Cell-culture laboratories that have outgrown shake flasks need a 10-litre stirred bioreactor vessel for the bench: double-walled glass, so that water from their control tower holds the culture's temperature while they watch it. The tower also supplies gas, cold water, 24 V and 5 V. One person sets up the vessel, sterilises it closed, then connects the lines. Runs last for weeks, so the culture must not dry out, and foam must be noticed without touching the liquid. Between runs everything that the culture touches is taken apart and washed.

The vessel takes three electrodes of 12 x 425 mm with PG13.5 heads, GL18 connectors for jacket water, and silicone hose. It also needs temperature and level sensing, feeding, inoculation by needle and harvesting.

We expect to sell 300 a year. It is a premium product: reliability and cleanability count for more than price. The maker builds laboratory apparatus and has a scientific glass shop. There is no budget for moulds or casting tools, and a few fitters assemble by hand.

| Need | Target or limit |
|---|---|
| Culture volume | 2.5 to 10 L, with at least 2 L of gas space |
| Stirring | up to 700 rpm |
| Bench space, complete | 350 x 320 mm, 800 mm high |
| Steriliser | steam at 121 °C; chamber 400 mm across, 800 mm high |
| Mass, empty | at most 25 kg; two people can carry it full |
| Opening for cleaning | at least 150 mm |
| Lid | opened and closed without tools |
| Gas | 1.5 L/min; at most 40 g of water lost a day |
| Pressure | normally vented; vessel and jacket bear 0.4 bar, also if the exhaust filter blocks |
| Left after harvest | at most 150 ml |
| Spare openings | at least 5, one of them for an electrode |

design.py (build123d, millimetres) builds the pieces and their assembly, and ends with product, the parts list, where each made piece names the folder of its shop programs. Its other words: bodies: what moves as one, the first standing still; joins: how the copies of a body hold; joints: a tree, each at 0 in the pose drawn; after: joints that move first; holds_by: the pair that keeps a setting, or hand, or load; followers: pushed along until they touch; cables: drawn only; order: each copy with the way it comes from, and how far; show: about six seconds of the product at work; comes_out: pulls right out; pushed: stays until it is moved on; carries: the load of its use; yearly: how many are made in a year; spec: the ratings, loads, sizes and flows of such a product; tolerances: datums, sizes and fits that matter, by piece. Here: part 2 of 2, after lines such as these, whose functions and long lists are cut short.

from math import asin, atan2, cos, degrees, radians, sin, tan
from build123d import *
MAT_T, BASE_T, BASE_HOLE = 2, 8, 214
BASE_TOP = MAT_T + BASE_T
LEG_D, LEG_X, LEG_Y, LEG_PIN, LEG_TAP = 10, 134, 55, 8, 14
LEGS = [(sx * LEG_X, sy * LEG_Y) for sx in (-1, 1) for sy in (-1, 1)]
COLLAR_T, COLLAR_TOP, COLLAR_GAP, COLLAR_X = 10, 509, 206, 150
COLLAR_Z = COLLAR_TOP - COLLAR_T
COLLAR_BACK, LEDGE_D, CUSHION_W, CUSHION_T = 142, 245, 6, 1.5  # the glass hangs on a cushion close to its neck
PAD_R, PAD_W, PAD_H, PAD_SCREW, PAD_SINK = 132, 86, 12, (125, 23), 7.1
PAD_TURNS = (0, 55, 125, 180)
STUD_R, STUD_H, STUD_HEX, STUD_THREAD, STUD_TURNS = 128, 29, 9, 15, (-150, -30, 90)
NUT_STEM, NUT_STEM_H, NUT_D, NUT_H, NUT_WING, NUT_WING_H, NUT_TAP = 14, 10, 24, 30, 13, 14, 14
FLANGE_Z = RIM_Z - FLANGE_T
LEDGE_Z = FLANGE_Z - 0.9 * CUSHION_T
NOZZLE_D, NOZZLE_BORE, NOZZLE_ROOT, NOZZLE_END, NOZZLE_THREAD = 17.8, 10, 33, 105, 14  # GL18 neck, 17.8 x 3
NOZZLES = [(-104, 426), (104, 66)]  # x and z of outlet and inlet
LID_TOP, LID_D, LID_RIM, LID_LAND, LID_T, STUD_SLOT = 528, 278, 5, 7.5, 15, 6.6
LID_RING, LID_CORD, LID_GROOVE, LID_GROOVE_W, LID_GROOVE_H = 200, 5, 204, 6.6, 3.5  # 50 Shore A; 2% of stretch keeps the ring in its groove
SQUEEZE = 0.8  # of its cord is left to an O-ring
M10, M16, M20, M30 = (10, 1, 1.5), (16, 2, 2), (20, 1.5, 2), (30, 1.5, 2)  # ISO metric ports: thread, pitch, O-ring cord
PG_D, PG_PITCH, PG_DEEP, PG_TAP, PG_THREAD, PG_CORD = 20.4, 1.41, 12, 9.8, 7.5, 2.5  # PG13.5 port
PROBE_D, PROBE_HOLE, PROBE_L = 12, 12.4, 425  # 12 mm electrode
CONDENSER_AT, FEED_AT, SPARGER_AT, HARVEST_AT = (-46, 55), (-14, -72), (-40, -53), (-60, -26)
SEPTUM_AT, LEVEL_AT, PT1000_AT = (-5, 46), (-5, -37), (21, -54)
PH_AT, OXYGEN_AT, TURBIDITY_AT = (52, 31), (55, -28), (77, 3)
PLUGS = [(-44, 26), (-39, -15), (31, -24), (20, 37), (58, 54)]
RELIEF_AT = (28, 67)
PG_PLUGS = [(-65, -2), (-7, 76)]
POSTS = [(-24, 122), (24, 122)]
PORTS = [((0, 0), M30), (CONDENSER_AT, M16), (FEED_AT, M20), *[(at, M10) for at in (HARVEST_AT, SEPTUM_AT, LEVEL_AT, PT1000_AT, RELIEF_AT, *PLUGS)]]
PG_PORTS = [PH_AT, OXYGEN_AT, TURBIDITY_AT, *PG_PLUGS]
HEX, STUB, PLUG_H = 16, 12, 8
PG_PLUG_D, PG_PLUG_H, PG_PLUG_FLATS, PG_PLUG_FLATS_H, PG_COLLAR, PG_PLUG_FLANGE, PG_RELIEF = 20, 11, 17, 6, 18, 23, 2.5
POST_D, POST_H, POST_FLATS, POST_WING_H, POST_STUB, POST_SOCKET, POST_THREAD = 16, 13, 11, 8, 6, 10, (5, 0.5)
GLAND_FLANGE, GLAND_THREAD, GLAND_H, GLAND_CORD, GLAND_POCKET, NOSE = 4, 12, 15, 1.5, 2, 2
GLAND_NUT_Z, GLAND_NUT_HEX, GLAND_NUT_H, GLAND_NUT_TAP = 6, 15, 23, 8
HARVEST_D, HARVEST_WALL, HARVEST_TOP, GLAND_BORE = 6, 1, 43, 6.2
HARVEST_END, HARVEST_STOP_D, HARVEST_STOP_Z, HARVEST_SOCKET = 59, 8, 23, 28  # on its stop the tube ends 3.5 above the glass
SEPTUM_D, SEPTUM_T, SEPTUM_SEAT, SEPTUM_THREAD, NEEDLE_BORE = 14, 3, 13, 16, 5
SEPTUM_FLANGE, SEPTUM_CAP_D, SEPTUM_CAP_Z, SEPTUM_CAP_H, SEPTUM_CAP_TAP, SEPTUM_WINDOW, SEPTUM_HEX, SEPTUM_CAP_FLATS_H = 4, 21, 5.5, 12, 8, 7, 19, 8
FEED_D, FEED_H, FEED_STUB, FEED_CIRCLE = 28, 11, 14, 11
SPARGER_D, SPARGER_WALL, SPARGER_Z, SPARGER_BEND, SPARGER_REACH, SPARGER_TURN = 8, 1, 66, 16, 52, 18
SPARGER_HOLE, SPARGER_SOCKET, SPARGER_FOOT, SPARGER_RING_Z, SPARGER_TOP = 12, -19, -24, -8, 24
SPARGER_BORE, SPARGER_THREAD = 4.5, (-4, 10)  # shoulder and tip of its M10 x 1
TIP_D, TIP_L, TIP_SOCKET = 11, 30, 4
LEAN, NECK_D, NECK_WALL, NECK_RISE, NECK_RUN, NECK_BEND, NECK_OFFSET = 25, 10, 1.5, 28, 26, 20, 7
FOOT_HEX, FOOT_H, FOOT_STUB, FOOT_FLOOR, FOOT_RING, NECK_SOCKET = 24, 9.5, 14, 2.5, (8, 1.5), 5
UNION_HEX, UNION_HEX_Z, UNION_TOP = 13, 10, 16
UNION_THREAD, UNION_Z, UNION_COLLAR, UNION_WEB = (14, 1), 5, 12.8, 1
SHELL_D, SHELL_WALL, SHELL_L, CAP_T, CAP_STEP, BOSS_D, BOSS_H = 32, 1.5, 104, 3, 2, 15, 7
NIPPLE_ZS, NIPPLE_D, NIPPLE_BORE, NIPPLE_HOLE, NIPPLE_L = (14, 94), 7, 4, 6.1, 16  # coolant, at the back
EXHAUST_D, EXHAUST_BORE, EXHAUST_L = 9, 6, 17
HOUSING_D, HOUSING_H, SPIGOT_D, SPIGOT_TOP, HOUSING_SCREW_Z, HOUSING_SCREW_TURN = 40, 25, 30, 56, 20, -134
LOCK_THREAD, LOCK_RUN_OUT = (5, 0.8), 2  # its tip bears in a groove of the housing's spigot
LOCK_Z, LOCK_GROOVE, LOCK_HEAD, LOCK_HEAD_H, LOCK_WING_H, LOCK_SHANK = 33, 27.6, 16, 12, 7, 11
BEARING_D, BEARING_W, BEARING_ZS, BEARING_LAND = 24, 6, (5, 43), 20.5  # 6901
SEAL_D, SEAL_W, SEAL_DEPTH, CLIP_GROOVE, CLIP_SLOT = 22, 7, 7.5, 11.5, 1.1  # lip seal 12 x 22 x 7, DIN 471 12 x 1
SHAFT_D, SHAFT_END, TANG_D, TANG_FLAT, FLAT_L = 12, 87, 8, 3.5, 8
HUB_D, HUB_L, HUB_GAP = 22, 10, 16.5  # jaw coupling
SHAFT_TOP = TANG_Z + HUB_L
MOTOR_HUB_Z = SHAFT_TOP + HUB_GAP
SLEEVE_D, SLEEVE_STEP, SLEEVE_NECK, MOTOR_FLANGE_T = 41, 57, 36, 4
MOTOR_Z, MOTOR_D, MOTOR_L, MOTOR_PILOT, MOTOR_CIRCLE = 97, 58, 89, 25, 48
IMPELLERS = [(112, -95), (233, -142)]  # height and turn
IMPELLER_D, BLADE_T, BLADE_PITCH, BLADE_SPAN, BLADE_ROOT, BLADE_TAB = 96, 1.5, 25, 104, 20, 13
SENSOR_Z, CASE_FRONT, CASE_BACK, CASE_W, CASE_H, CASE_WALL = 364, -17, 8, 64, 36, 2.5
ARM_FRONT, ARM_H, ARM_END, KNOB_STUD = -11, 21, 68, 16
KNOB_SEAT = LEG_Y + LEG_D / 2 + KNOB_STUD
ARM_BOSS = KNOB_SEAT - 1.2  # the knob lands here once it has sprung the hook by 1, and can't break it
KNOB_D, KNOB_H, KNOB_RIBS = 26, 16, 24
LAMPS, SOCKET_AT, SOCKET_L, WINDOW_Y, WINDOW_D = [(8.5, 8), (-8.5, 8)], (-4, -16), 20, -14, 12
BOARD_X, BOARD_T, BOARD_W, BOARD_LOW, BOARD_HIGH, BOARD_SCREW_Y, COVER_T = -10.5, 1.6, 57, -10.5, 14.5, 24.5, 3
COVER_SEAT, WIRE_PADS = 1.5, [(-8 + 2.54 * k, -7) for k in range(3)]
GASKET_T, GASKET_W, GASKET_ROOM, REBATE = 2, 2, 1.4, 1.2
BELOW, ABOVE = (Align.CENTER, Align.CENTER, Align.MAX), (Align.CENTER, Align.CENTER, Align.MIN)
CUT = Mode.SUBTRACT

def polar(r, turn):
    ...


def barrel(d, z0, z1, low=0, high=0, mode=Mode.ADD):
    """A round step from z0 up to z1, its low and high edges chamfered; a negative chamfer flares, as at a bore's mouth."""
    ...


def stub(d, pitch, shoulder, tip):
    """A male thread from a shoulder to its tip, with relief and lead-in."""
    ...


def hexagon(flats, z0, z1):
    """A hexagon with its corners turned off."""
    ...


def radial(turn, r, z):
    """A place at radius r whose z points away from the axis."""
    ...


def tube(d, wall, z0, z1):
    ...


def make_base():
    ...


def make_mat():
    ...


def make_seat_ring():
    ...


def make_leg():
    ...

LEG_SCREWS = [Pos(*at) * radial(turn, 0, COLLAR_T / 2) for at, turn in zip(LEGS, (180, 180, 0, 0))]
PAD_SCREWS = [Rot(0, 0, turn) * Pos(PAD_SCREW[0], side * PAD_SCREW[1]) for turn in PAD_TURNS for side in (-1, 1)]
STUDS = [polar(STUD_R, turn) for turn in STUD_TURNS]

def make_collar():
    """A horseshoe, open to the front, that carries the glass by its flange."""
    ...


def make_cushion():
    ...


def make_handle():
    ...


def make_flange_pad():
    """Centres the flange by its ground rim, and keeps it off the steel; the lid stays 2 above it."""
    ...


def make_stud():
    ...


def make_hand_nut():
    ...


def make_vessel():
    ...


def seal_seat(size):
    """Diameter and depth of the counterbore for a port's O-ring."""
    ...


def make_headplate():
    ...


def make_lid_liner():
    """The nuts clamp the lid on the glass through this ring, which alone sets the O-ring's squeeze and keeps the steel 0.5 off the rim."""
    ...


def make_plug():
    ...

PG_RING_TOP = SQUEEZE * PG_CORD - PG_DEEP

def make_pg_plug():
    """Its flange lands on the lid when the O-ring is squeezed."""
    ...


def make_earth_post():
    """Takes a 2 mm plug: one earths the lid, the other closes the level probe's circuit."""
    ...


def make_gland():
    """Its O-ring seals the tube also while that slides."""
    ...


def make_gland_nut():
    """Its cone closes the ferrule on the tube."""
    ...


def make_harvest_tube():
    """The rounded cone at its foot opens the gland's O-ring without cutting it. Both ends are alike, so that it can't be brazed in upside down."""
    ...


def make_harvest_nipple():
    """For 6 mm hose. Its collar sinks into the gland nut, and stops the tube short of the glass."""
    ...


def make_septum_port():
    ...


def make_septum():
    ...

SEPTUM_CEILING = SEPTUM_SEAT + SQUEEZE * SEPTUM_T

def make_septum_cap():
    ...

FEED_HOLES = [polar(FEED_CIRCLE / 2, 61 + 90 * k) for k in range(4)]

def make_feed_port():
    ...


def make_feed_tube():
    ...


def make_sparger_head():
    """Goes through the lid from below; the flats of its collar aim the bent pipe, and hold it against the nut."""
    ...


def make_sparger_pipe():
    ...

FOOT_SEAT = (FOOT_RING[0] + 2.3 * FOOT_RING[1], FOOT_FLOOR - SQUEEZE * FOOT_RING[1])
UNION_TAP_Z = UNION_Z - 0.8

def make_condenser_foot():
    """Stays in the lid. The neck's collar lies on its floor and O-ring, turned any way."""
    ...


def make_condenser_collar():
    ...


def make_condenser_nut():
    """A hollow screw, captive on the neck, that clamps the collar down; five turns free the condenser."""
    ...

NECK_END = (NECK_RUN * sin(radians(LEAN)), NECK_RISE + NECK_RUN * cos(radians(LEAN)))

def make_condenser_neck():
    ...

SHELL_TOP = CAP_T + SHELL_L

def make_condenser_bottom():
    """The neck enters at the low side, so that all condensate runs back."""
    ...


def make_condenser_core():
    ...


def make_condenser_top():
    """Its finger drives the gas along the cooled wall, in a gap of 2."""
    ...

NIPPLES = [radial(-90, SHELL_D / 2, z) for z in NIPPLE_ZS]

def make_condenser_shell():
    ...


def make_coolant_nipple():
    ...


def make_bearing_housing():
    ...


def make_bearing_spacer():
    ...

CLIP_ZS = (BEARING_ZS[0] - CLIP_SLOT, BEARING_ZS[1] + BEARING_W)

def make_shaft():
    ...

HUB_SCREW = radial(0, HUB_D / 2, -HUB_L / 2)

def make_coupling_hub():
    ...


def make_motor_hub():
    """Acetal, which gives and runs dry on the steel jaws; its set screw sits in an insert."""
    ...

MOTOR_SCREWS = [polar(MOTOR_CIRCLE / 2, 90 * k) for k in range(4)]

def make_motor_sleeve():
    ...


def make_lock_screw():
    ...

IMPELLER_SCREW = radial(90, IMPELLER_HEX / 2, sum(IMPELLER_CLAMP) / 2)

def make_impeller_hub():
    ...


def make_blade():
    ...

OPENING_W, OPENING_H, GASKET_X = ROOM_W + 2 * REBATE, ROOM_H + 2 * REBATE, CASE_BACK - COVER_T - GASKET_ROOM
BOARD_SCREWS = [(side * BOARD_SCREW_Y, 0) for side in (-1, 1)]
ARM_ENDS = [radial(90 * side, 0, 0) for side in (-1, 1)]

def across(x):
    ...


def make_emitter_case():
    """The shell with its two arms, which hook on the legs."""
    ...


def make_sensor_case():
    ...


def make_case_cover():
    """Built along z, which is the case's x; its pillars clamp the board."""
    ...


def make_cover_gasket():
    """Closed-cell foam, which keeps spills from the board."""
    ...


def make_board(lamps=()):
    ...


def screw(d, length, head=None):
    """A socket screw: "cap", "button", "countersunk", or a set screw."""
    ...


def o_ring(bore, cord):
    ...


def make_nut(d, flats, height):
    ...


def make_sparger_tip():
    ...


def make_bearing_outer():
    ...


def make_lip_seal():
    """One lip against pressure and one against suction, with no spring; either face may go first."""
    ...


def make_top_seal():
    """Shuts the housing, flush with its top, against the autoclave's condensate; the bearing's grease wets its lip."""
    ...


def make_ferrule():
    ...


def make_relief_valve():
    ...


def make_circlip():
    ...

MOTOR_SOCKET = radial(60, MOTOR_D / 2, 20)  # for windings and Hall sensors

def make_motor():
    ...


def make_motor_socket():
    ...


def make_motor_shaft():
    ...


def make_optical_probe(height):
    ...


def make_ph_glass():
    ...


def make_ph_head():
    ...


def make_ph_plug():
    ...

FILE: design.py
def make_pt1000_stem():
    with BuildPart() as probe:
        barrel(6, 124 - LID_TOP, -STUB, low=1.5)
        stub(*M10[:2], 0, -STUB)
        barrel(HEX, 0, 2)
        barrel(11, 2, 8)
        hexagon(14, 8, 21)
    return probe.part


def make_pt1000_plug():
    with BuildPart() as plug:
        barrel(14, 21, 61)
        for z in range(40, 58, 4):
            barrel(15.5, z, z + 2.5, 0.5, 0.5)
        with PolarLocations(8, 12):
            with Locations((0, 0, 49)):
                Box(1.8, 1.2, 20, mode=CUT)
        barrel(18, 61, 78, 1, 0.5)
        barrel(13, 70, 78, mode=CUT)
    return plug.part


def make_level_probe():
    with BuildPart() as probe:
        barrel(4.5, 481 - LID_TOP, -STUB)
        stub(*M10[:2], 0, -STUB)
        hexagon(HEX, 0, 25)
        barrel(14, 25, 38, high=0.5)
        barrel(4, 28, 38, mode=CUT)
    return probe.part


def make_knob():
    with BuildPart() as knob:
        barrel(5, -KNOB_STUD, 0, low=0.5)
        barrel(12, 0, 4)
        barrel(KNOB_D, 4, 4 + KNOB_H, 1, 1.5)
        with PolarLocations(KNOB_D / 2 + 0.2, KNOB_RIBS):
            Cylinder(1, 4 + KNOB_H, align=ABOVE, mode=CUT)
    return knob.part


def make_lamp():
    with BuildPart() as lamp:
        barrel(3.8, 0, 1)
        barrel(3, 1, 3.66)
        with Locations((0, 0, 3.66)):
            Sphere(1.5)
        with GridLocations(2.54, 0, 2, 1):
            Box(0.5, 0.5, 4, align=BELOW)
    return lamp.part


def make_socket():
    with BuildPart() as socket:
        hexagon(11, -3, 0)
        barrel(8, -SOCKET_L, 7, low=0.5)
        barrel(5.6, -SOCKET_L, 8 - SOCKET_L, mode=CUT)
    return socket.part


def make_window():
    with BuildPart() as window:
        barrel(WINDOW_D, 0, 2)
    return window.part


# ---- Places
def on_lid(at=(0, 0), z=0, turn=0):
    return Location((*at, LID_TOP + z), (0, 0, turn))


FLIP = Rot(180, 0, 0)
NECK = on_lid(CONDENSER_AT, turn=degrees(atan2(*CONDENSER_AT[::-1])))  # it leans away from the drive
CONDENSER = NECK * Pos(NECK_END[0], 0, NECK_END[1]) * Rot(0, LEAN, 0) * Pos(-NECK_OFFSET, 0, BOSS_H - NECK_SOCKET)
SPARGER = on_lid(SPARGER_AT, turn=SPARGER_TURN)
SPARGER_TIP = SPARGER * radial(0, SPARGER_REACH, SPARGER_Z - LID_TOP)
HUBS = [on_lid(z=SHAFT_TOP), on_lid(z=MOTOR_HUB_Z) * FLIP]
IMPELLER_HUBS = [Location((0, 0, z), (0, 0, turn - 90)) for z, turn in IMPELLERS]
IMPELLER_SCREWS = [place * IMPELLER_SCREW * Pos(0, 0, 0.5) for place in IMPELLER_HUBS]
LOCK = on_lid() * radial(180, LOCK_GROOVE / 2 + LOCK_SHANK, LOCK_Z)
CASES = [Pos(-LEG_X, 0, SENSOR_Z), Pos(LEG_X, 0, SENSOR_Z) * Rot(0, 0, 180)]
BOARDS = [place * Location(across(BOARD_X)) for place in CASES]
COVERS = [place * Location(across(0)) * Rot(0, 0, turn) for place, turn in zip(CASES, (0, 180))]  # their windows face each other
KNOBS = [c * end * Pos(0, 0, KNOB_SEAT) for c in CASES for end in ARM_ENDS]
SOCKETS = [place * Pos(*SOCKET_AT, -CASE_H / 2) for place in CASES]
GAP_RING_Z = LID_GROOVE_H - LID_LAND - SQUEEZE * LID_CORD / 2

if __name__ == "__main__":
    leg, handle, pad, stud, hand_nut = make_leg(), make_handle(), make_flange_pad(), make_stud(), make_hand_nut()
    plug, pg_plug, post, feed_tube, nipple = make_plug(), make_pg_plug(), make_earth_post(), make_feed_tube(), make_coolant_nipple()
    impeller_hub, blade, cover, gasket, knob = make_impeller_hub(), make_blade(), make_case_cover(), make_cover_gasket(), make_knob()
    outer_ring, inner_ring, circlip = make_bearing_outer(), tube(15.8, 1.9, 0, BEARING_W), make_circlip()
    foot_screw, pad_screw, leg_screw = screw(6, 20, "countersunk"), screw(3, 20, "countersunk"), screw(5, 10)
    set_screw, hub_screw, motor_screw, cover_screw = screw(5, 8), screw(4, 6), screw(3, 10, "button"), screw(3, 16, "cap")
    washer, window, socket, socket_nut = tube(10, 2.35, 0, 1), make_window(), make_socket(), make_nut(8, 10, 2.5)
    small_ring, probe_ring, knob_insert, cover_insert = o_ring(10, 1.5), o_ring(PROBE_D, PG_CORD), tube(6, 0.5, -8, 0), tube(4, 0.5, -4, 0)
    assembly = Compound(children=[
        Pos(0, 0, MAT_T) * make_base(),  # Base-1
        Pos(0, 0, 0) * make_mat(),  # Mat-1
        Pos(0, 0, MAT_T) * make_seat_ring(),  # Seat ring-1
        *[Pos(*at, BASE_TOP) * leg for at in LEGS],  # Leg
        *[Pos(*at, MAT_T + 0.1) * FLIP * foot_screw for at in LEGS],  # Base screw
        Pos(0, 0, COLLAR_Z) * make_collar(),  # Collar-1
        *[Pos(0, 0, COLLAR_Z) * place * Pos(0, 0, LEG_PIN / 2 + 9.97) * leg_screw for place in LEG_SCREWS],  # Leg set screw
        Pos(0, 0, (LEDGE_Z + FLANGE_Z - CUSHION_T) / 2) * make_cushion(),  # Cushion-1
        *[Location((side * COLLAR_X, 0, COLLAR_Z), (0, 0, 90)) * handle for side in (-1, 1)],  # Handle
        *[Location((0, 0, COLLAR_TOP), (0, 0, turn)) * pad for turn in PAD_TURNS],  # Flange pad
        *[Pos(0, 0, COLLAR_TOP + PAD_H - 0.2) * place * pad_screw for place in PAD_SCREWS],  # Pad screw
        *[Pos(*at, COLLAR_TOP) * stud for at in STUDS],  # Stud
        Pos(0, 0, 0) * make_vessel(),  # Vessel-1
        on_lid() * make_headplate(),  # Headplate-1
        on_lid(z=GAP_RING_Z) * o_ring(LID_GROOVE, LID_CORD),  # Lid O-ring-1
        on_lid(z=-LID_RIM) * make_lid_liner(),  # Lid liner-1
        *[on_lid(at, turn=turn) * hand_nut for at, turn in zip(STUDS, (115, 95, 75))],  # Hand nut
        *[on_lid(at) * washer for at in POSTS],  # Post washer
        *[on_lid(at, 1, 90) * post for at in POSTS],  # Earth post
        *[on_lid(at, -seal_seat(M10)[1] / 2) * small_ring for at, size in PORTS if size == M10],  # Port O-ring
        *[on_lid(at, (PG_RING_TOP - PG_DEEP) / 2) * probe_ring for at in PG_PORTS],  # Probe O-ring
        *[on_lid(at) * plug for at in PLUGS],  # Blind plug
        on_lid(RELIEF_AT) * make_relief_valve(),  # Relief valve-1
        *[on_lid(at) * pg_plug for at in PG_PLUGS],  # Probe port plug
        on_lid(HARVEST_AT) * make_gland(),  # Gland-1
        on_lid(HARVEST_AT, GLAND_H - GLAND_POCKET / 2) * o_ring(5.7, GLAND_CORD),  # Gland O-ring-1
        on_lid(HARVEST_AT, GLAND_H) * make_ferrule(),  # Ferrule-1
        on_lid(HARVEST_AT) * make_gland_nut(),  # Gland nut-1
        on_lid(HARVEST_AT) * make_harvest_tube(),  # Harvest tube-1
        on_lid(HARVEST_AT) * make_harvest_nipple(),  # Harvest nipple-1
        on_lid(SEPTUM_AT) * make_septum_port(),  # Septum port-1
        on_lid(SEPTUM_AT, (SEPTUM_SEAT + SEPTUM_CEILING - SEPTUM_T) / 2) * make_septum(),  # Septum-1
        on_lid(SEPTUM_AT) * make_septum_cap(),  # Septum cap-1
        on_lid(FEED_AT, -SQUEEZE) * o_ring(20, 2),  # Feed O-ring-1
        on_lid(FEED_AT) * make_feed_port(),  # Feed port-1
        *[on_lid(FEED_AT) * Pos(*at) * feed_tube for at in FEED_HOLES],  # Feed tube
        SPARGER * make_sparger_head(),  # Sparger head-1
        SPARGER * Pos(0, 0, SPARGER_RING_Z) * o_ring(9.5, 1.5),  # Sparger O-ring-1
        SPARGER * make_sparger_pipe(),  # Sparger pipe-1
        SPARGER_TIP * make_sparger_tip(),  # Sparger tip-1
        SPARGER * make_nut(10, 16, 8.4),  # Sparger nut-1
        on_lid(CONDENSER_AT, -SQUEEZE) * o_ring(16, 2),  # Condenser O-ring-1
        on_lid(CONDENSER_AT, (FOOT_FLOOR + FOOT_SEAT[1]) / 2) * o_ring(*FOOT_RING),  # Neck O-ring-1
        NECK * make_condenser_nut(),  # Condenser nut-1
        NECK * make_condenser_collar(),  # Condenser collar-1
        NECK * make_condenser_foot(),  # Condenser foot-1
        NECK * make_condenser_neck(),  # Condenser neck-1
        CONDENSER * make_condenser_bottom(),  # Condenser bottom-1
        CONDENSER * make_condenser_core(),  # Condenser core-1
        CONDENSER * Pos(0, 0, SHELL_TOP) * make_condenser_top(),  # Condenser top-1
        CONDENSER * make_condenser_shell(),  # Condenser shell-1
        *[CONDENSER * place * nipple for place in NIPPLES],  # Coolant nipple
        on_lid(z=-SQUEEZE) * o_ring(30, 2),  # Housing O-ring-1
        on_lid() * make_bearing_housing(),  # Bearing housing-1
        on_lid(z=SEAL_DEPTH - LID_T) * FLIP * make_lip_seal(),  # Lip seal-1
        on_lid(z=SPIGOT_TOP) * FLIP * make_top_seal(),  # Top seal-1
        *[on_lid(z=z) * outer_ring for z in BEARING_ZS],  # Bearing outer ring
        *[on_lid(z=z) * inner_ring for z in BEARING_ZS],  # Bearing inner ring
        on_lid() * make_bearing_spacer(),  # Bearing spacer-1
        *[on_lid(z=z) * circlip for z in (CLIP_ZS[0] + CLIP_SLOT - 1, CLIP_ZS[1])],  # Circlip
        on_lid() * make_shaft(),  # Shaft-1
        *[place * impeller_hub for place in IMPELLER_HUBS],  # Impeller hub
        *[place * Rot(0, 0, 90 + 120 * k) * Rot(-BLADE_PITCH, 0, 0) * blade for place in IMPELLER_HUBS for k in range(3)],  # Blade
        *[place * set_screw for place in IMPELLER_SCREWS],  # Set screw
        on_lid() * radial(HOUSING_SCREW_TURN, BEARING_D / 2 + 7.95, HOUSING_SCREW_Z) * set_screw,  # Set screw-3
        HUBS[0] * make_coupling_hub(),  # Coupling hub-1
        HUBS[1] * make_motor_hub(),  # Motor hub-1
        *[place * radial(0, TANG_FLAT + 6, -HUB_L / 2) * hub_screw for place in HUBS],  # Hub set screw
        HUBS[1] * HUB_SCREW * Pos(0, 0, -0.5) * tube(5, 0.5, -6, 0),  # Hub insert-1
        on_lid() * make_motor_sleeve(),  # Motor sleeve-1
        on_lid(z=MOTOR_Z) * make_motor(),  # Motor-1
        on_lid(z=MOTOR_Z) * MOTOR_SOCKET * make_motor_socket(),  # Motor socket-1
        on_lid(z=MOTOR_Z) * make_motor_shaft(),  # Motor shaft-1
        *[on_lid(at, MOTOR_Z - MOTOR_FLANGE_T) * FLIP * motor_screw for at in MOTOR_SCREWS],  # Motor screw
        LOCK * make_lock_screw(),  # Lock screw-1
        on_lid(PH_AT) * make_ph_glass(),  # pH probe glass-1
        on_lid(PH_AT) * make_ph_head(),  # pH probe head-1
        on_lid(PH_AT) * make_ph_plug(),  # pH probe plug-1
        on_lid(OXYGEN_AT) * make_optical_probe(56),  # Oxygen probe-1
        on_lid(TURBIDITY_AT) * make_optical_probe(50),  # Turbidity probe-1
        on_lid(PT1000_AT) * make_pt1000_stem(),  # Temperature probe-1
        on_lid(PT1000_AT) * make_pt1000_plug(),  # Temperature probe plug-1
        on_lid(LEVEL_AT) * make_level_probe(),  # Level probe-1
        CASES[0] * make_sensor_case(),  # Sensor case-1
        CASES[1] * make_emitter_case(),  # Emitter case-1
        *[place * cover for place in COVERS],  # Case cover
        *[place * Pos(0, 0, GASKET_X + GASKET_ROOM / 2) * gasket for place in COVERS],  # Cover gasket
        *[place * Pos(*at) * cover_insert for place in BOARDS for at in BOARD_SCREWS],  # Cover insert
        *[place * Pos(*at, COVER_SEAT) * cover_screw for place in COVERS for at in BOARD_SCREWS],  # Cover screw
        *[place * Pos(WINDOW_Y, 0, CASE_BACK - 2) * window for place in COVERS],  # Sensor window
        BOARDS[0] * make_board(LAMPS),  # Sensor board-1
        BOARDS[1] * make_board(),  # Emitter board-1
        BOARDS[0] * Pos(*LAMPS[0], -2.2) * FLIP * make_lamp(),  # Foam lamp-1
        BOARDS[0] * Pos(*LAMPS[1], -2.2) * FLIP * make_lamp(),  # Power lamp-1
        *[place * socket for place in SOCKETS],  # Sensor socket
        *[place * Pos(0, 0, CASE_WALL) * socket_nut for place in SOCKETS],  # Socket nut
        *[c * end * Pos(0, 0, ARM_BOSS) * knob_insert for c in CASES for end in ARM_ENDS],  # Knob insert
        *[place * knob for place in KNOBS],  # Clamp knob
    ])


# ---- Product
def xyz(place, *offset):
    return list((place * Pos(*offset) if offset else place).position)


def way(place):
    return list(Plane(place).z_dir)


def copies(name, *numbers):
    """Copies 1 to n, or first to last."""
    first, last = numbers if len(numbers) == 2 else (1, *numbers)
    return [f"{name}-{k}" for k in range(first, last + 1)]


def thread(male, d, pitch, z0, z1, at=(0, 0)):
    return {"male": male, "d": d, "pitch": pitch, "from": [*at, z0], "to": [*at, z1]}


def port_thread(size, length):
    return thread(True, *size[:2], -2 * size[1], -length)


def made(folder, material="stainless steel 316", finish="polished stainless steel", **more):
    return {"folder": folder, "material": material, "finish": finish, **more}


def steel(name, **more):
    return {"bought": name, "material": "stainless steel 316", "finish": "stainless steel", **more}


def unit(name, material, finish, grams, **more):
    return {"bought": name, "material": material, "finish": finish, "grams": grams, **more}


def seal(size):
    return {"bought": f"ORING {size}", "material": "silicone", "finish": "white rubber"}


def put(names, direction=(0, 0, 1), travel=30, **more):
    return {"put": [names] if isinstance(names, str) else names, "from": list(direction), "travel": travel, **more}


def group(name, first, *steps):
    return {"group": name, "steps": [{"put": [first] if isinstance(first, str) else first}, *steps]}


def screw_joint(name, on, place, pitch, turns):
    """So many turns take it off its thread, along its place's z."""
    return {"name": name, "type": "screw", "on": on, "moves": name, "at": xyz(place), "axis": way(place), "pitch": pitch, "range": [0, 360 * turns], "comes_out": True}


def wire(body, colour, *places):
    return {"d": 1, "finish": f"{colour} plastic", "through": [[body, xyz(place), way(place)] for place in places]}


def act(name, joint, to, grip, at, hold, by, curve):
    return {"act": name, "joint": joint, "from": 0, "to": to, "grip": grip, "at": at, "hold": hold, "by": by, "curve": curve, "source": "worked"}


DOWN, UP = (0, 0, -1), [0, 0, 1]
S304, SATIN, GREY = "stainless steel 304", "satin stainless steel", "#85888c plastic"
PG_MALE = thread(True, PG_D, PG_PITCH, 0, -PG_THREAD)
MOTOR = "brushless motor 24 V 40 W, 0.4 N m, 800 rpm, Hall sensors"
PH_PROBE, PT1000, PANEL_PLUG = "pH electrode 12 x 425, PG13.5, autoclavable", "Pt1000 probe 6 x 400, M10 x 1, autoclavable", "M8 panel plug, 3 pins, 30 V 3 A"
PH_COPIES = ["pH probe glass-1", "pH probe head-1", "pH probe plug-1"]
DRAW_OUT = LID_TOP - HARVEST_END + 20
IMPELLER_TRAVELS = [(-24.4, 94), (-94, 258)]  # from the sparger's tip, with the hub past the shaft's end, to each other and to the lid
CONDENSER_COPIES = [f"Condenser {name}-1" for name in ("collar", "neck", "bottom", "core", "top", "shell")]
NUT_TURNS = COLLAR_TOP + STUD_H - LID_TOP
NUTS_OFF = {f"nut{k}": 360 * NUT_TURNS for k in (1, 2, 3)}

product = {
    "name": "Jacketed glass bioreactor vessel, 10 L",
    "yearly": 300,
    "pieces": {
        "Base": made("base", S304, SATIN),
        "Mat": made("mat", "rubber EPDM", "black rubber"),
        "Seat ring": made("seat_ring", "rubber EPDM", "black rubber"),
        "Leg": made("leg", S304, SATIN),
        "Collar": made("collar", S304, SATIN),
        "Cushion": made("cushion", "rubber EPDM", "black rubber"),
        "Handle": made("handle", S304),
        "Flange pad": made("flange_pad", "PTFE", "#b4b4b0 plastic"),
        "Stud": made("stud", finish="silver", threads=[port_thread((6, 1), COLLAR_T), thread(True, 6, 1, STUD_H - STUD_THREAD, STUD_H)]),
        "Hand nut": made("hand_nut", S304),
        "Vessel": made("vessel", "borosilicate glass 3.3", "clear"),
        "Headplate": made("headplate", finish=SATIN, threads=[*[thread(False, *size[:2], -seal_seat(size)[1], -LID_T, at) for at, size in PORTS],
                                                              *[thread(False, PG_D, PG_PITCH, 0, -PG_TAP, at) for at in PG_PORTS],
                                                              *[thread(False, *POST_THREAD, 0, -LID_RIM, at) for at in POSTS]]),
        "Lid liner": made("lid_liner", "PTFE", "white plastic"),
        "Earth post": made("earth_post", threads=[port_thread(POST_THREAD, POST_STUB)]),
        "Blind plug": made("plug", threads=[port_thread(M10, STUB)]),
        "Probe port plug": made("pg_plug", threads=[thread(True, PG_D, PG_PITCH, -PG_RELIEF, -PG_THREAD)]),
        "Gland": made("gland", threads=[port_thread(M10, STUB), thread(True, GLAND_THREAD, 1, GLAND_FLANGE + 2, GLAND_H - NOSE)]),
        "Gland nut": made("gland_nut", finish="silver", threads=[thread(False, GLAND_THREAD, 1, GLAND_NUT_Z, GLAND_NUT_Z + GLAND_NUT_TAP)]),
        "Harvest tube": made("harvest_tube"),
        "Harvest nipple": made("harvest_nipple"),
        "Septum port": made("septum_port", threads=[port_thread(M10, STUB), thread(True, SEPTUM_THREAD, 1, SEPTUM_FLANGE + 2, SEPTUM_SEAT - NOSE)]),
        "Septum": made("septum", "silicone", "white rubber"),
        "Septum cap": made("septum_cap", threads=[thread(False, SEPTUM_THREAD, 1, SEPTUM_CAP_Z, SEPTUM_CAP_Z + SEPTUM_CAP_TAP)]),
        "Feed port": made("feed_port", threads=[port_thread(M20, FEED_STUB)]),
        "Feed tube": made("feed_tube"),
        "Sparger head": made("sparger_head", threads=[thread(True, *M10[:2], SPARGER_THREAD[0] + 2, SPARGER_THREAD[1])]),
        "Sparger pipe": made("sparger_pipe"),
        "Condenser foot": made("condenser_foot", threads=[port_thread(M16, FOOT_STUB), thread(False, *UNION_THREAD, FOOT_H, UNION_TAP_Z)]),
        "Condenser nut": made("condenser_nut", finish="silver", threads=[thread(True, *UNION_THREAD, UNION_Z, UNION_HEX_Z)]),
        "Condenser collar": made("condenser_collar"),
        "Condenser neck": made("condenser_neck"),
        "Condenser bottom": made("condenser_bottom"),
        "Condenser core": made("condenser_core"),
        "Condenser top": made("condenser_top"),
        "Condenser shell": made("condenser_shell"),
        "Coolant nipple": made("coolant_nipple"),
        "Bearing housing": made("bearing_housing", threads=[port_thread(M30, LID_T)]),
        "Bearing spacer": made("bearing_spacer"),
        "Shaft": made("shaft"),
        "Impeller hub": made("impeller_hub"),
        "Blade": made("blade"),
        "Coupling hub": made("coupling_hub"),
        "Motor hub": made("motor_hub", "acetal (POM)", "black plastic"),
        "Motor sleeve": made("motor_sleeve", "aluminium 6061-T6", "anodised aluminium",
                             threads=[{"male": False, "d": LOCK_THREAD[0], "pitch": LOCK_THREAD[1], "from": [-SLEEVE_D / 2, 0, LOCK_Z], "to": [-SPIGOT_D / 2, 0, LOCK_Z]}]),
        "Lock screw": made("lock_screw", S304, threads=[thread(True, *LOCK_THREAD, -LOCK_RUN_OUT, -LOCK_SHANK)]),
        "Sensor case": made("sensor_case", "PA12", GREY),
        "Emitter case": made("emitter_case", "PA12", GREY),
        "Case cover": made("case_cover", "PA12", GREY),
        "Cover gasket": made("cover_gasket", "foam", "black rubber"),
        "Sensor board": made("sensor_board", "FR4", "green plastic"),
        "Emitter board": made("emitter_board", "FR4", "green plastic"),
        # The studs, and all screws in metal that the user doesn't turn, are set with heat-proof thread lock.
        "Base screw": steel("ISO10642 M6x20"), "Pad screw": steel("ISO10642 M3x20"), "Leg set screw": steel("ISO4026 M5x10"),
        "Set screw": steel("ISO4026 M5x8"), "Hub set screw": steel("ISO4026 M4x6"), "Motor screw": steel("ISO7380 M3x10"),
        "Cover screw": steel("ISO4762 M3x16"), "Sparger nut": steel("ISO4032 M10x1"), "Post washer": steel("ISO7089 M5"),
        "Knob insert": {"bought": "INSERT M5x8"}, "Cover insert": {"bought": "INSERT M3x4"}, "Hub insert": {"bought": "INSERT M4x6"},
        "Lid O-ring": seal(f"{LID_RING}x{LID_CORD}"), "Port O-ring": seal("10x1.5"), "Probe O-ring": seal("12x2.5"), "Gland O-ring": seal(f"5.7x{GLAND_CORD}"),
        "Feed O-ring": seal("20x2"), "Sparger O-ring": seal("9.5x1.5"), "Condenser O-ring": seal("16x2"), "Neck O-ring": seal("8x1.5"), "Housing O-ring": seal("30x2"),
        **{f"Bearing {ring} ring": steel("BEARING 6901", material="stainless steel 420") for ring in ("outer", "inner")},
        "Circlip": steel("shaft circlip DIN 471 12 x 1, groove 11.5 x 1.1, stainless", grams=0.5, flexible=True),
        "Lip seal": unit("rotary shaft seal 12 x 22 x 7, two opposed PTFE lips in a 316L case, dry running, for soft shafts, 5 bar", "PTFE", "white plastic", 7),
        "Top seal": unit("rotary shaft seal 12 x 24 x 5, type AS, FKM, stainless spring", "rubber FKM", "black rubber", 3),
        "Ferrule": unit("slit PEEK ferrule for 6 mm tube", "PEEK", "#c8b48c plastic", 0.3),
        "Relief valve": steel("spring relief valve M10 x 1, opens at 0.35 bar, 20 l/min of air at 0.5 bar, autoclavable", grams=42, threads=[port_thread(M10, STUB)]),
        "Sparger tip": steel("sintered sparger cup 11 x 34, 5 um pores, weld-on", grams=12),
        "Motor": unit(MOTOR, "aluminium", "#26282c paint", 850, threads=[*[thread(False, 3, 0.5, 0, 8, at) for at in MOTOR_SCREWS],
                                                                         {"male": False, "d": 12, "pitch": 1, "from": xyz(MOTOR_SOCKET), "to": xyz(MOTOR_SOCKET, 0, 0, -7)}]),
        "Motor socket": unit("M12 panel plug, 8 pins, 30 V 2 A", "brass, nickel plated", "nickel", 9, threads=[thread(True, 12, 1, 0, -4)]),
        "Motor shaft": unit(MOTOR, "stainless steel", "stainless steel", 26),
        "pH probe glass": unit(PH_PROBE, "glass", "#b9bcbc plastic", 80),
        "pH probe head": unit(PH_PROBE, "PEEK", "#a04e1c plastic", 12, threads=[PG_MALE]),
        "pH probe plug": unit(PH_PROBE, "stainless steel", "stainless steel", 5),

        "Oxygen probe": steel("optical oxygen probe 12 x 425, PG13.5, autoclavable", grams=220, threads=[PG_MALE]),
        "Turbidity probe": steel("turbidity probe 12 x 425, PG13.5, autoclavable", grams=210, threads=[PG_MALE]),
        "Temperature probe": steel(PT1000, grams=70, threads=[port_thread(M10, STUB)]),
        "Temperature probe plug": unit(PT1000, "PEEK", "#dfe1e3 plastic", 14),
        "Level probe": steel("conductive level probe 4.5 x 47, PEEK insulated, M10 x 1", grams=50, threads=[port_thread(M10, STUB)]),
        "Clamp knob": unit("knurled knob 26, M5 x 16 stud", "PA6", "black plastic", 14, threads=[thread(True, 5, 0.8, 0, -KNOB_STUD)]),  # its stud is stainless steel
        "Foam lamp": {"bought": "LED 3", "finish": "#f0d860 plastic"}, "Power lamp": {"bought": "LED 3", "finish": "#70e0d0 plastic"},
        "Sensor socket": unit(PANEL_PLUG, "brass, nickel plated", "nickel", 6, threads=[thread(True, 8, 0.5, 0, 7)]),
        "Socket nut": unit(PANEL_PLUG, "brass, nickel plated", "nickel", 0.7, threads=[thread(False, 8, 0.5, 0, 2.5)]),
        "Sensor window": unit("infrared window 12 x 2", "glass", "clear", 0.6),
    },
    "bodies": {
        "frame": ["Base-1"],
        "lid": ["Headplate-1", "Lid O-ring-1", "Lid liner-1", *copies("Post washer", 2), *copies("Earth post", 2), *copies("Port O-ring", 10), *copies("Probe O-ring", 5), *copies("Blind plug", 5),
                *copies("Probe port plug", 2), "Relief valve-1", "Gland-1", "Gland O-ring-1", "Septum port-1", "Septum-1", "Septum cap-1", "Feed O-ring-1", "Feed port-1",
                *copies("Feed tube", 4), *[f"Sparger {name}-1" for name in ("head", "O-ring", "pipe", "tip", "nut")], "Condenser O-ring-1", "Condenser foot-1", "Neck O-ring-1", "Condenser nut-1",
                *CONDENSER_COPIES, *copies("Coolant nipple", 2), "Housing O-ring-1", "Bearing housing-1", "Lip seal-1", "Top seal-1", *copies("Bearing outer ring", 2), "Bearing spacer-1", "Set screw-3",
                "Oxygen probe-1", "Turbidity probe-1", "Temperature probe-1", "Temperature probe plug-1", "Level probe-1"],
        "agitator": ["Shaft-1", *copies("Bearing inner ring", 2), *copies("Circlip", 2), "Coupling hub-1", "Hub set screw-1"],
        **{f"impeller{k}": [f"Impeller hub-{k}", *copies("Blade", 3 * k - 2, 3 * k)] for k in (1, 2)},
        **{f"set{k}": [f"Set screw-{k}"] for k in (1, 2)},
        "motor": ["Motor sleeve-1", "Motor-1", "Motor socket-1", *copies("Motor screw", 4)],
        "rotor": ["Motor shaft-1", "Motor hub-1", "Hub insert-1", "Hub set screw-2"],
        "lock": ["Lock screw-1"], "gland": ["Gland nut-1", "Ferrule-1"], "harvest": ["Harvest tube-1", "Harvest nipple-1"], "probe": PH_COPIES,
        "sensor": ["Sensor case-1", "Case cover-1", "Cover gasket-1", *copies("Cover insert", 2), *copies("Cover screw", 2), *copies("Knob insert", 2), "Sensor window-1", "Sensor board-1",
                   "Foam lamp-1", "Power lamp-1", "Sensor socket-1", "Socket nut-1"],
        "emitter": ["Emitter case-1", "Case cover-2", "Cover gasket-2", *copies("Cover insert", 3, 4), *copies("Cover screw", 3, 4), *copies("Knob insert", 3, 4), "Sensor window-2", "Emitter board-1",
                    "Sensor socket-2", "Socket nut-2"],
        **{f"nut{k}": [f"Hand nut-{k}"] for k in (1, 2, 3)},
        **{f"knob{k}": [f"Clamp knob-{k}"] for k in (1, 2, 3, 4)},
    },
    "joins": [
        ["Mat-1", "Base-1", "glue"], ["Seat ring-1", "Mat-1", "glue"], ["Cushion-1", "Collar-1", "glue"],  # a glue that bears the autoclave
        ["Vessel-1", "Cushion-1", "rests"], ["Lid liner-1", "Headplate-1", "snap"],
        # gold-nickel, in a vacuum furnace: it fills the sockets, and leaves no crevice
        *[[feed, "Feed port-1", "braze"] for feed in copies("Feed tube", 4)], ["Harvest nipple-1", "Harvest tube-1", "braze"],
        # all welds are TIG; the condenser's collar is fused from inside
        *[[handle, "Collar-1", "weld"] for handle in copies("Handle", 2)],
        *[[f"Blade-{k + 1}", f"Impeller hub-{k // 3 + 1}", "weld"] for k in range(6)],
        ["Sparger pipe-1", "Sparger head-1", "weld"], ["Sparger tip-1", "Sparger pipe-1", "weld"],
        *[[a, b, "weld"] for a, b in zip(CONDENSER_COPIES, CONDENSER_COPIES[1:])], ["Condenser shell-1", "Condenser bottom-1", "weld"],
        *[[nipple, "Condenser shell-1", "weld"] for nipple in copies("Coolant nipple", 2)],
        *[[f"{name} seal-1", "Bearing housing-1", "press"] for name in ("Lip", "Top")],  # their cases are sold 0.1 to 0.3 over the bore
        ["Hub insert-1", "Motor hub-1", "press"],  # knurled and set hot
        *[[ring, "Shaft-1", "press"] for ring in copies("Bearing inner ring", 2)],  # a light transition fit between the circlips
        *[[f"{kind} insert-{k}", "Sensor case-1" if k < 3 else "Emitter case-1", "press"] for kind in ("Knob", "Cover") for k in (1, 2, 3, 4)],  # knurled and set hot
        ["Sensor window-1", "Case cover-1", "glue"], ["Sensor window-2", "Case cover-2", "glue"],
        ["Foam lamp-1", "Sensor board-1", "solder"], ["Power lamp-1", "Sensor board-1", "solder"],
        ["Foam lamp-1", "Sensor case-1", "glue"], ["Power lamp-1", "Sensor case-1", "glue"],  # clear silicone seals their holes
    ],
    "joints": [
        *[screw_joint(f"nut{k + 1}", "frame", on_lid(at), 1, NUT_TURNS) for k, at in enumerate(STUDS)],
        {"name": "lid", "type": "slide", "on": "frame", "moves": "lid", "at": xyz(on_lid()), "axis": UP, "range": [0, DRAW_OUT], "comes_out": True, "holds_by": "hand", "after": NUTS_OFF},
        {"name": "stir", "type": "hinge", "on": "lid", "moves": "agitator", "at": xyz(on_lid()), "axis": UP},
        *[screw_joint(f"set{k}", f"impeller{k}", place, 0.8, 10) for k, place in enumerate(IMPELLER_SCREWS, 1)],
        *[{"name": f"impeller{k}", "type": "turn-slide", "on": "agitator", "moves": f"impeller{k}", "at": xyz(place), "axis": UP, "range": {"slide": list(travel)},
           "after": {f"set{k}": 360}, "holds_by": [f"Set screw-{k}", "Shaft-1"]} for k, place, travel in zip((1, 2), IMPELLER_HUBS, IMPELLER_TRAVELS)],
        {"name": "motor", "type": "slide", "on": "lid", "moves": "motor", "at": xyz(on_lid()), "axis": UP, "range": [0, 60], "comes_out": True, "holds_by": "hand", "after": {"lock": 1080}},
        {"name": "rotor", "type": "hinge", "on": "motor", "moves": "rotor", "at": xyz(on_lid(z=MOTOR_Z)), "axis": UP},
        screw_joint("lock", "motor", LOCK, LOCK_THREAD[1], 9),
        screw_joint("probe", "lid", on_lid(PH_AT), PG_PITCH, 5.5),  # the other probes, the plugs, the septum's cap and the condenser turn likewise
        screw_joint("gland", "lid", on_lid(HARVEST_AT), 1, 9),
        {"name": "harvest", "type": "slide", "on": "gland", "moves": "harvest", "at": xyz(on_lid(HARVEST_AT)), "axis": UP, "range": [0, DRAW_OUT + 20], "comes_out": True,
         "after": {"gland": 360}, "holds_by": ["Ferrule-1", "Harvest tube-1"]},
        *[screw_joint(f"knob{k + 1}", "sensor" if k < 2 else "emitter", place, 0.8, 20) for k, place in enumerate(KNOBS)],
        # With their knobs slack the cases also pull off sideways for the autoclave, the legs springing 0.2 aside
        *[{"name": name, "type": "slide", "on": "frame", "moves": name, "at": xyz(place), "axis": UP, "range": [BASE_TOP + CASE_H / 2 + SOCKET_L - SENSOR_Z, COLLAR_Z - CASE_H / 2 - SENSOR_Z],
           "after": {f"knob{k}": 360, f"knob{k + 1}": 360}, "holds_by": [f"Clamp knob-{k}", leg]}
          for name, place, k, leg in (("sensor", CASES[0], 1, "Leg-1"), ("emitter", CASES[1], 3, "Leg-4"))],
    ],
    "followers": [{"joint": "stir", "between": ["Coupling hub-1", "Motor hub-1"], "pushed": True}],
    "cables": [*[wire(body, ("brown", "black", "blue")[k], socket * Pos(0, 1.7 * (k - 1), 7), board * Pos(*WIRE_PADS[k], BOARD_T) * FLIP)
                 for body, socket, board, pins in zip(("sensor", "emitter"), SOCKETS, BOARDS, ((0, 1, 2), (0, 2))) for k in pins],
               # the motor's three phases; its five Hall wires run beside them
               *[wire("motor", colour, *[on_lid(z=MOTOR_Z) * MOTOR_SOCKET * Pos(0, 2 * (k - 1), z) * FLIP for z in (-4, -7)]) for k, colour in enumerate(("red", "yellow", "black"))]],
    "order": [
        {"put": ["Base-1"]}, put(copies("Leg", 4)), put(copies("Base screw", 4), DOWN), put("Mat-1", DOWN), put("Seat ring-1"),
        group("circuit", "Sensor board-1", put(["Foam lamp-1", "Power lamp-1"], (-1, 0, 0))),
        group("sensor", "Sensor case-1", put(copies("Cover insert", 2), (1, 0, 0)), put("Knob insert-1", (0, -1, 0)), put("Knob insert-2", (0, 1, 0)),
              put("Sensor socket-1", DOWN), {"put": ["Socket nut-1"], "path": [[0, 0, 8], [30, 0, 0]]}, put("@circuit", (1, 0, 0)), put("Cover gasket-1", (1, 0, 0)),
              put("Case cover-1", (1, 0, 0)), put([*copies("Cover screw", 2), "Sensor window-1"], (1, 0, 0))),
        group("emitter", "Emitter case-1", put(copies("Cover insert", 3, 4), (-1, 0, 0)), put("Knob insert-3", (0, 1, 0)), put("Knob insert-4", (0, -1, 0)),
              put("Sensor socket-2", DOWN), {"put": ["Socket nut-2"], "path": [[0, 0, 8], [-30, 0, 0]]}, put("Emitter board-1", (-1, 0, 0)), put("Cover gasket-2", (-1, 0, 0)),
              put("Case cover-2", (-1, 0, 0)), put([*copies("Cover screw", 3, 4), "Sensor window-2"], (-1, 0, 0))),
        put("@sensor", travel=190), put("@emitter", travel=190), *[put(f"Clamp knob-{k + 1}", way(place)) for k, place in enumerate(KNOBS)],
        group("collar", "Collar-1", put(copies("Handle", 2), travel=80), put("Cushion-1"), put(copies("Flange pad", 4)), put(copies("Pad screw", 8)), put(copies("Stud", 3))),
        put("@collar"), *[put(f"Leg set screw-{k + 1}", way(place)) for k, place in enumerate(LEG_SCREWS)],
        {"put": ["Vessel-1"], "path": [[0, 0, 38], [0, -280, 0]]},
        group("spindle", "Shaft-1", put("Circlip-1", travel=70), put(["Bearing outer ring-1", "Bearing inner ring-1"], travel=70), put("Bearing spacer-1", travel=70),
              put(["Bearing outer ring-2", "Bearing inner ring-2"]), put("Circlip-2")),
        *[group(f"impeller{k + 1}", f"Impeller hub-{k + 1}", *[put(f"Blade-{3 * k + j + 1}", (*polar(1, turn + 120 * j), 0)) for j in range(3)])
          for k, (_, turn) in enumerate(IMPELLERS)],
        group("feed", "Feed port-1", put(copies("Feed tube", 4), travel=50)), group("harvest", "Harvest tube-1", put("Harvest nipple-1")),
        group("sparger", "Sparger head-1", put("Sparger pipe-1", DOWN), put("Sparger tip-1", way(SPARGER_TIP)), put("Sparger O-ring-1", travel=40)),
        group("condenser", "Condenser bottom-1", put("Condenser core-1", way(CONDENSER)), put("Condenser top-1", way(CONDENSER), 100), put("Condenser shell-1", way(CONDENSER), 140),
              put(copies("Coolant nipple", 2), way(CONDENSER * NIPPLES[0])), put("Condenser neck-1", way(CONDENSER * FLIP)), put("Condenser nut-1", DOWN),
              put("Condenser collar-1", DOWN)),
        group("head", "Headplate-1", put("Lid O-ring-1", DOWN), put("Lid liner-1", DOWN), put(copies("Post washer", 2)), put(copies("Earth post", 2)),
              put([*copies("Port O-ring", 10), *copies("Probe O-ring", 5), "Feed O-ring-1", "Housing O-ring-1", "Condenser O-ring-1"]),
              put("Bearing housing-1"), put("Lip seal-1", DOWN), put("@spindle", travel=520), put("Set screw-3", (*polar(1, HOUSING_SCREW_TURN), 0), 12),
              put("Top seal-1"), put("Coupling hub-1"), put("Hub set screw-1", (1, 0, 0)),
              put("@impeller2", DOWN, 200), put("Set screw-2", (*polar(1, IMPELLERS[1][1]), 0), 12),
              put("@impeller1", DOWN, 80), put("Set screw-1", (*polar(1, IMPELLERS[0][1]), 0), 12),
              put([*copies("Blind plug", 5), *copies("Probe port plug", 2), "Relief valve-1", "Gland-1", "Septum port-1", "Condenser foot-1"]), put("@feed", travel=50),
              put(["Septum-1", "Gland O-ring-1", "Neck O-ring-1"]), put("Ferrule-1"), put(["Septum cap-1", "Gland nut-1"]), put("@harvest", travel=DRAW_OUT + 20),
              put("@sparger", DOWN, 480), put("Sparger nut-1"), put("@condenser", travel=80)),
        put("@head", travel=DRAW_OUT + 30), put(copies("Hand nut", 3)),
        put([*PH_COPIES, "Oxygen probe-1", "Turbidity probe-1", "Temperature probe-1", "Temperature probe plug-1", "Level probe-1"], travel=DRAW_OUT),
        group("motor hub", "Motor hub-1", put("Hub insert-1", (1, 0, 0))),
        group("drive", ["Motor-1", "Motor shaft-1"], put("Motor socket-1", way(MOTOR_SOCKET)), put("@motor hub", DOWN), put("Hub set screw-2", (1, 0, 0)),
              put("Motor sleeve-1", DOWN, 80), put(copies("Motor screw", 4), DOWN, 85)),
        put("@drive", travel=70), put("Lock screw-1", (-1, 0, 0), 15),
    ],
    "tolerances": {"Shaft": {"features": [{"at": [SHAFT_D / 2, 0, HOUSING_SCREW_Z], "size": "js5", "ra": 0.4}]},
                   "Bearing housing": {"features": [{"at": [BEARING_D / 2, 0, BEARING_ZS[1]], "size": "H7"}, {"at": [SEAL_D / 2, 0, SEAL_W / 2 - LID_T], "size": "H8"}]}},
    "show": [{"light": True, "seconds": 1}, {"move": {"rotor": 1800}, "seconds": 5, "steady": True}],
    "carries": [{"on": ["Vessel-1"], "newtons": 180}],  # culture and jacket water
    "spec": {
        "size": [310, 284, 714], "grams": 22100, "volts": 24, "watts": 40, "rpm": 800, "bar": 0.5, "range_c": [5, 121],  # the foam sensor takes 5 V; both supplies and their fuses are in the control tower
        "mates": [["Headplate-1", "PG13.5 port"], ["Headplate-1", "electrode 12 hole"], ["Vessel-1", "GL18 neck"]],
        "wetted": ["Vessel-1", "Headplate-1", "Lid O-ring-1", "Shaft-1", "Lip seal-1", "Impeller hub-1", "Blade-1", "Harvest tube-1", "Sparger pipe-1", "Sparger tip-1",
                   "Feed tube-1", "Septum-1", "Blind plug-1", "Probe port plug-1", "Gland-1", "Septum port-1", "Feed port-1", "Sparger head-1", "Bearing housing-1",
                   "Set screw-1", "Harvest nipple-1", "Relief valve-1", "Condenser foot-1", *CONDENSER_COPIES[:-1], "pH probe glass-1", *[f"{name} probe-1" for name in ("Oxygen", "Turbidity", "Temperature", "Level")],
                   *[f"{name} O-ring-1" for name in ("Port", "Probe", "Gland", "Feed", "Sparger", "Condenser", "Neck", "Housing")]],
        "meets": ["water", "ethanol", "autoclave"],  # motor and foam sensor come off first, and see neither steam nor 121 C
        "loads": [{"in": "Vessel-1", "bar": 0.5}, {"joint": "stir", "newton_metres": 0.4}, *[{"on": handle, "newtons": 200, "way": UP} for handle in copies("Handle", 2)]],
        "flows": [
            {"of": "water", "bar": 0.5, "in": [NOZZLES[1][0], NOZZLE_END - 2, NOZZLES[1][1]], "out": [NOZZLES[0][0], NOZZLE_END - 2, NOZZLES[0][1]], "bore": 8},
            {"of": "water", "bar": 1, "in": xyz(CONDENSER * NIPPLES[0], 0, 0, NIPPLE_L - 1), "out": xyz(CONDENSER * NIPPLES[1], 0, 0, NIPPLE_L - 1)},
            {"of": "air", "bar": 0.5, "in": xyz(SPARGER, 0, 0, SPARGER_TOP - 1), "out": xyz(SPARGER_TIP, 0, 0, TIP_L / 2), "bore": 4},
            {"of": "air", "bar": 0.5, "in": xyz(NECK, 0, 0, 1 - FOOT_STUB), "out": xyz(CONDENSER, 0, 0, SHELL_TOP + BOSS_H + EXHAUST_L - 1), "bore": 5},
        ],
        "acts": [
            act("lift motor", "motor", 60, "Motor-1", xyz(on_lid(z=MOTOR_Z + MOTOR_L / 2)), "Headplate-1", [["Motor sleeve-1", "Bearing housing-1"]], [[0, 11], [60, 11]]),
            act("loosen motor lock screw", "lock", 1080, "Lock screw-1", xyz(LOCK, 0, 0, 7), "Motor sleeve-1", [["Lock screw-1", "Bearing housing-1"]], [[0, 300], [30, 10], [1080, 5]]),
            act("undo lid nut", "nut1", 360 * NUT_TURNS, "Hand nut-1", xyz(on_lid(STUDS[0], NUT_H - 5)), "Handle-1", [["Hand nut-1", "Headplate-1"], "springback of the lid's O-ring"],
                [[0, 1200], [50, 350], [430, 20], [360 * NUT_TURNS, 10]]),
            act("lift lid", "lid", DRAW_OUT, "Headplate-1", xyz(on_lid((0, 5 - LID_D / 2), -LID_RIM)), "Handle-1", ["adhesive cling of the face seal"], [[0, 105], [2, 85], [DRAW_OUT, 85]]),
            act("unscrew pH probe", "probe", 1980, "pH probe head-1", xyz(on_lid(PH_AT, 12)), "Headplate-1", [["pH probe head-1", "Probe O-ring-1"]], [[0, 600], [130, 40], [1980, 20]]),
            act("fitting nut", "gland", 360, "Gland nut-1", xyz(on_lid(HARVEST_AT, 14)), "Gland-1", [["Ferrule-1", "Gland-1"], "springback of the ferrule"], [[0, 500], [90, 20], [360, 10]]),
            act("slide harvest tube", "harvest", 100, "Harvest nipple-1", xyz(on_lid(HARVEST_AT, HARVEST_TOP - 6)), "Headplate-1", [["Gland O-ring-1", "Harvest tube-1"]], [[0, 6], [2, 5], [100, 5]]),
            act("loosen sensor knob", "knob1", 360, "Clamp knob-1", xyz(KNOBS[0], 0, 0, 12), "Sensor case-1", [["Clamp knob-1", "Leg-1"]], [[0, 300], [60, 10], [360, 5]]),
            act("slide foam sensor", "sensor", 100, "Sensor case-1", xyz(CASES[0], -5, 0, 0), "Handle-1", [["Sensor case-1", "Leg-1"]], [[0, 1.2], [100, 1]]),
            {"act": "hose on barb", "mate": "silicone hose 6 x 9", "grip": "Sparger head-1", "at": xyz(SPARGER, 0, 0, SPARGER_TOP), "from": 0, "to": 12, "hold": "Handle-1",
             "by": ["stretch of the hose"], "curve": [[0, 0], [3, 15], [12, 25]], "source": "worked"},
        ],
    },
}
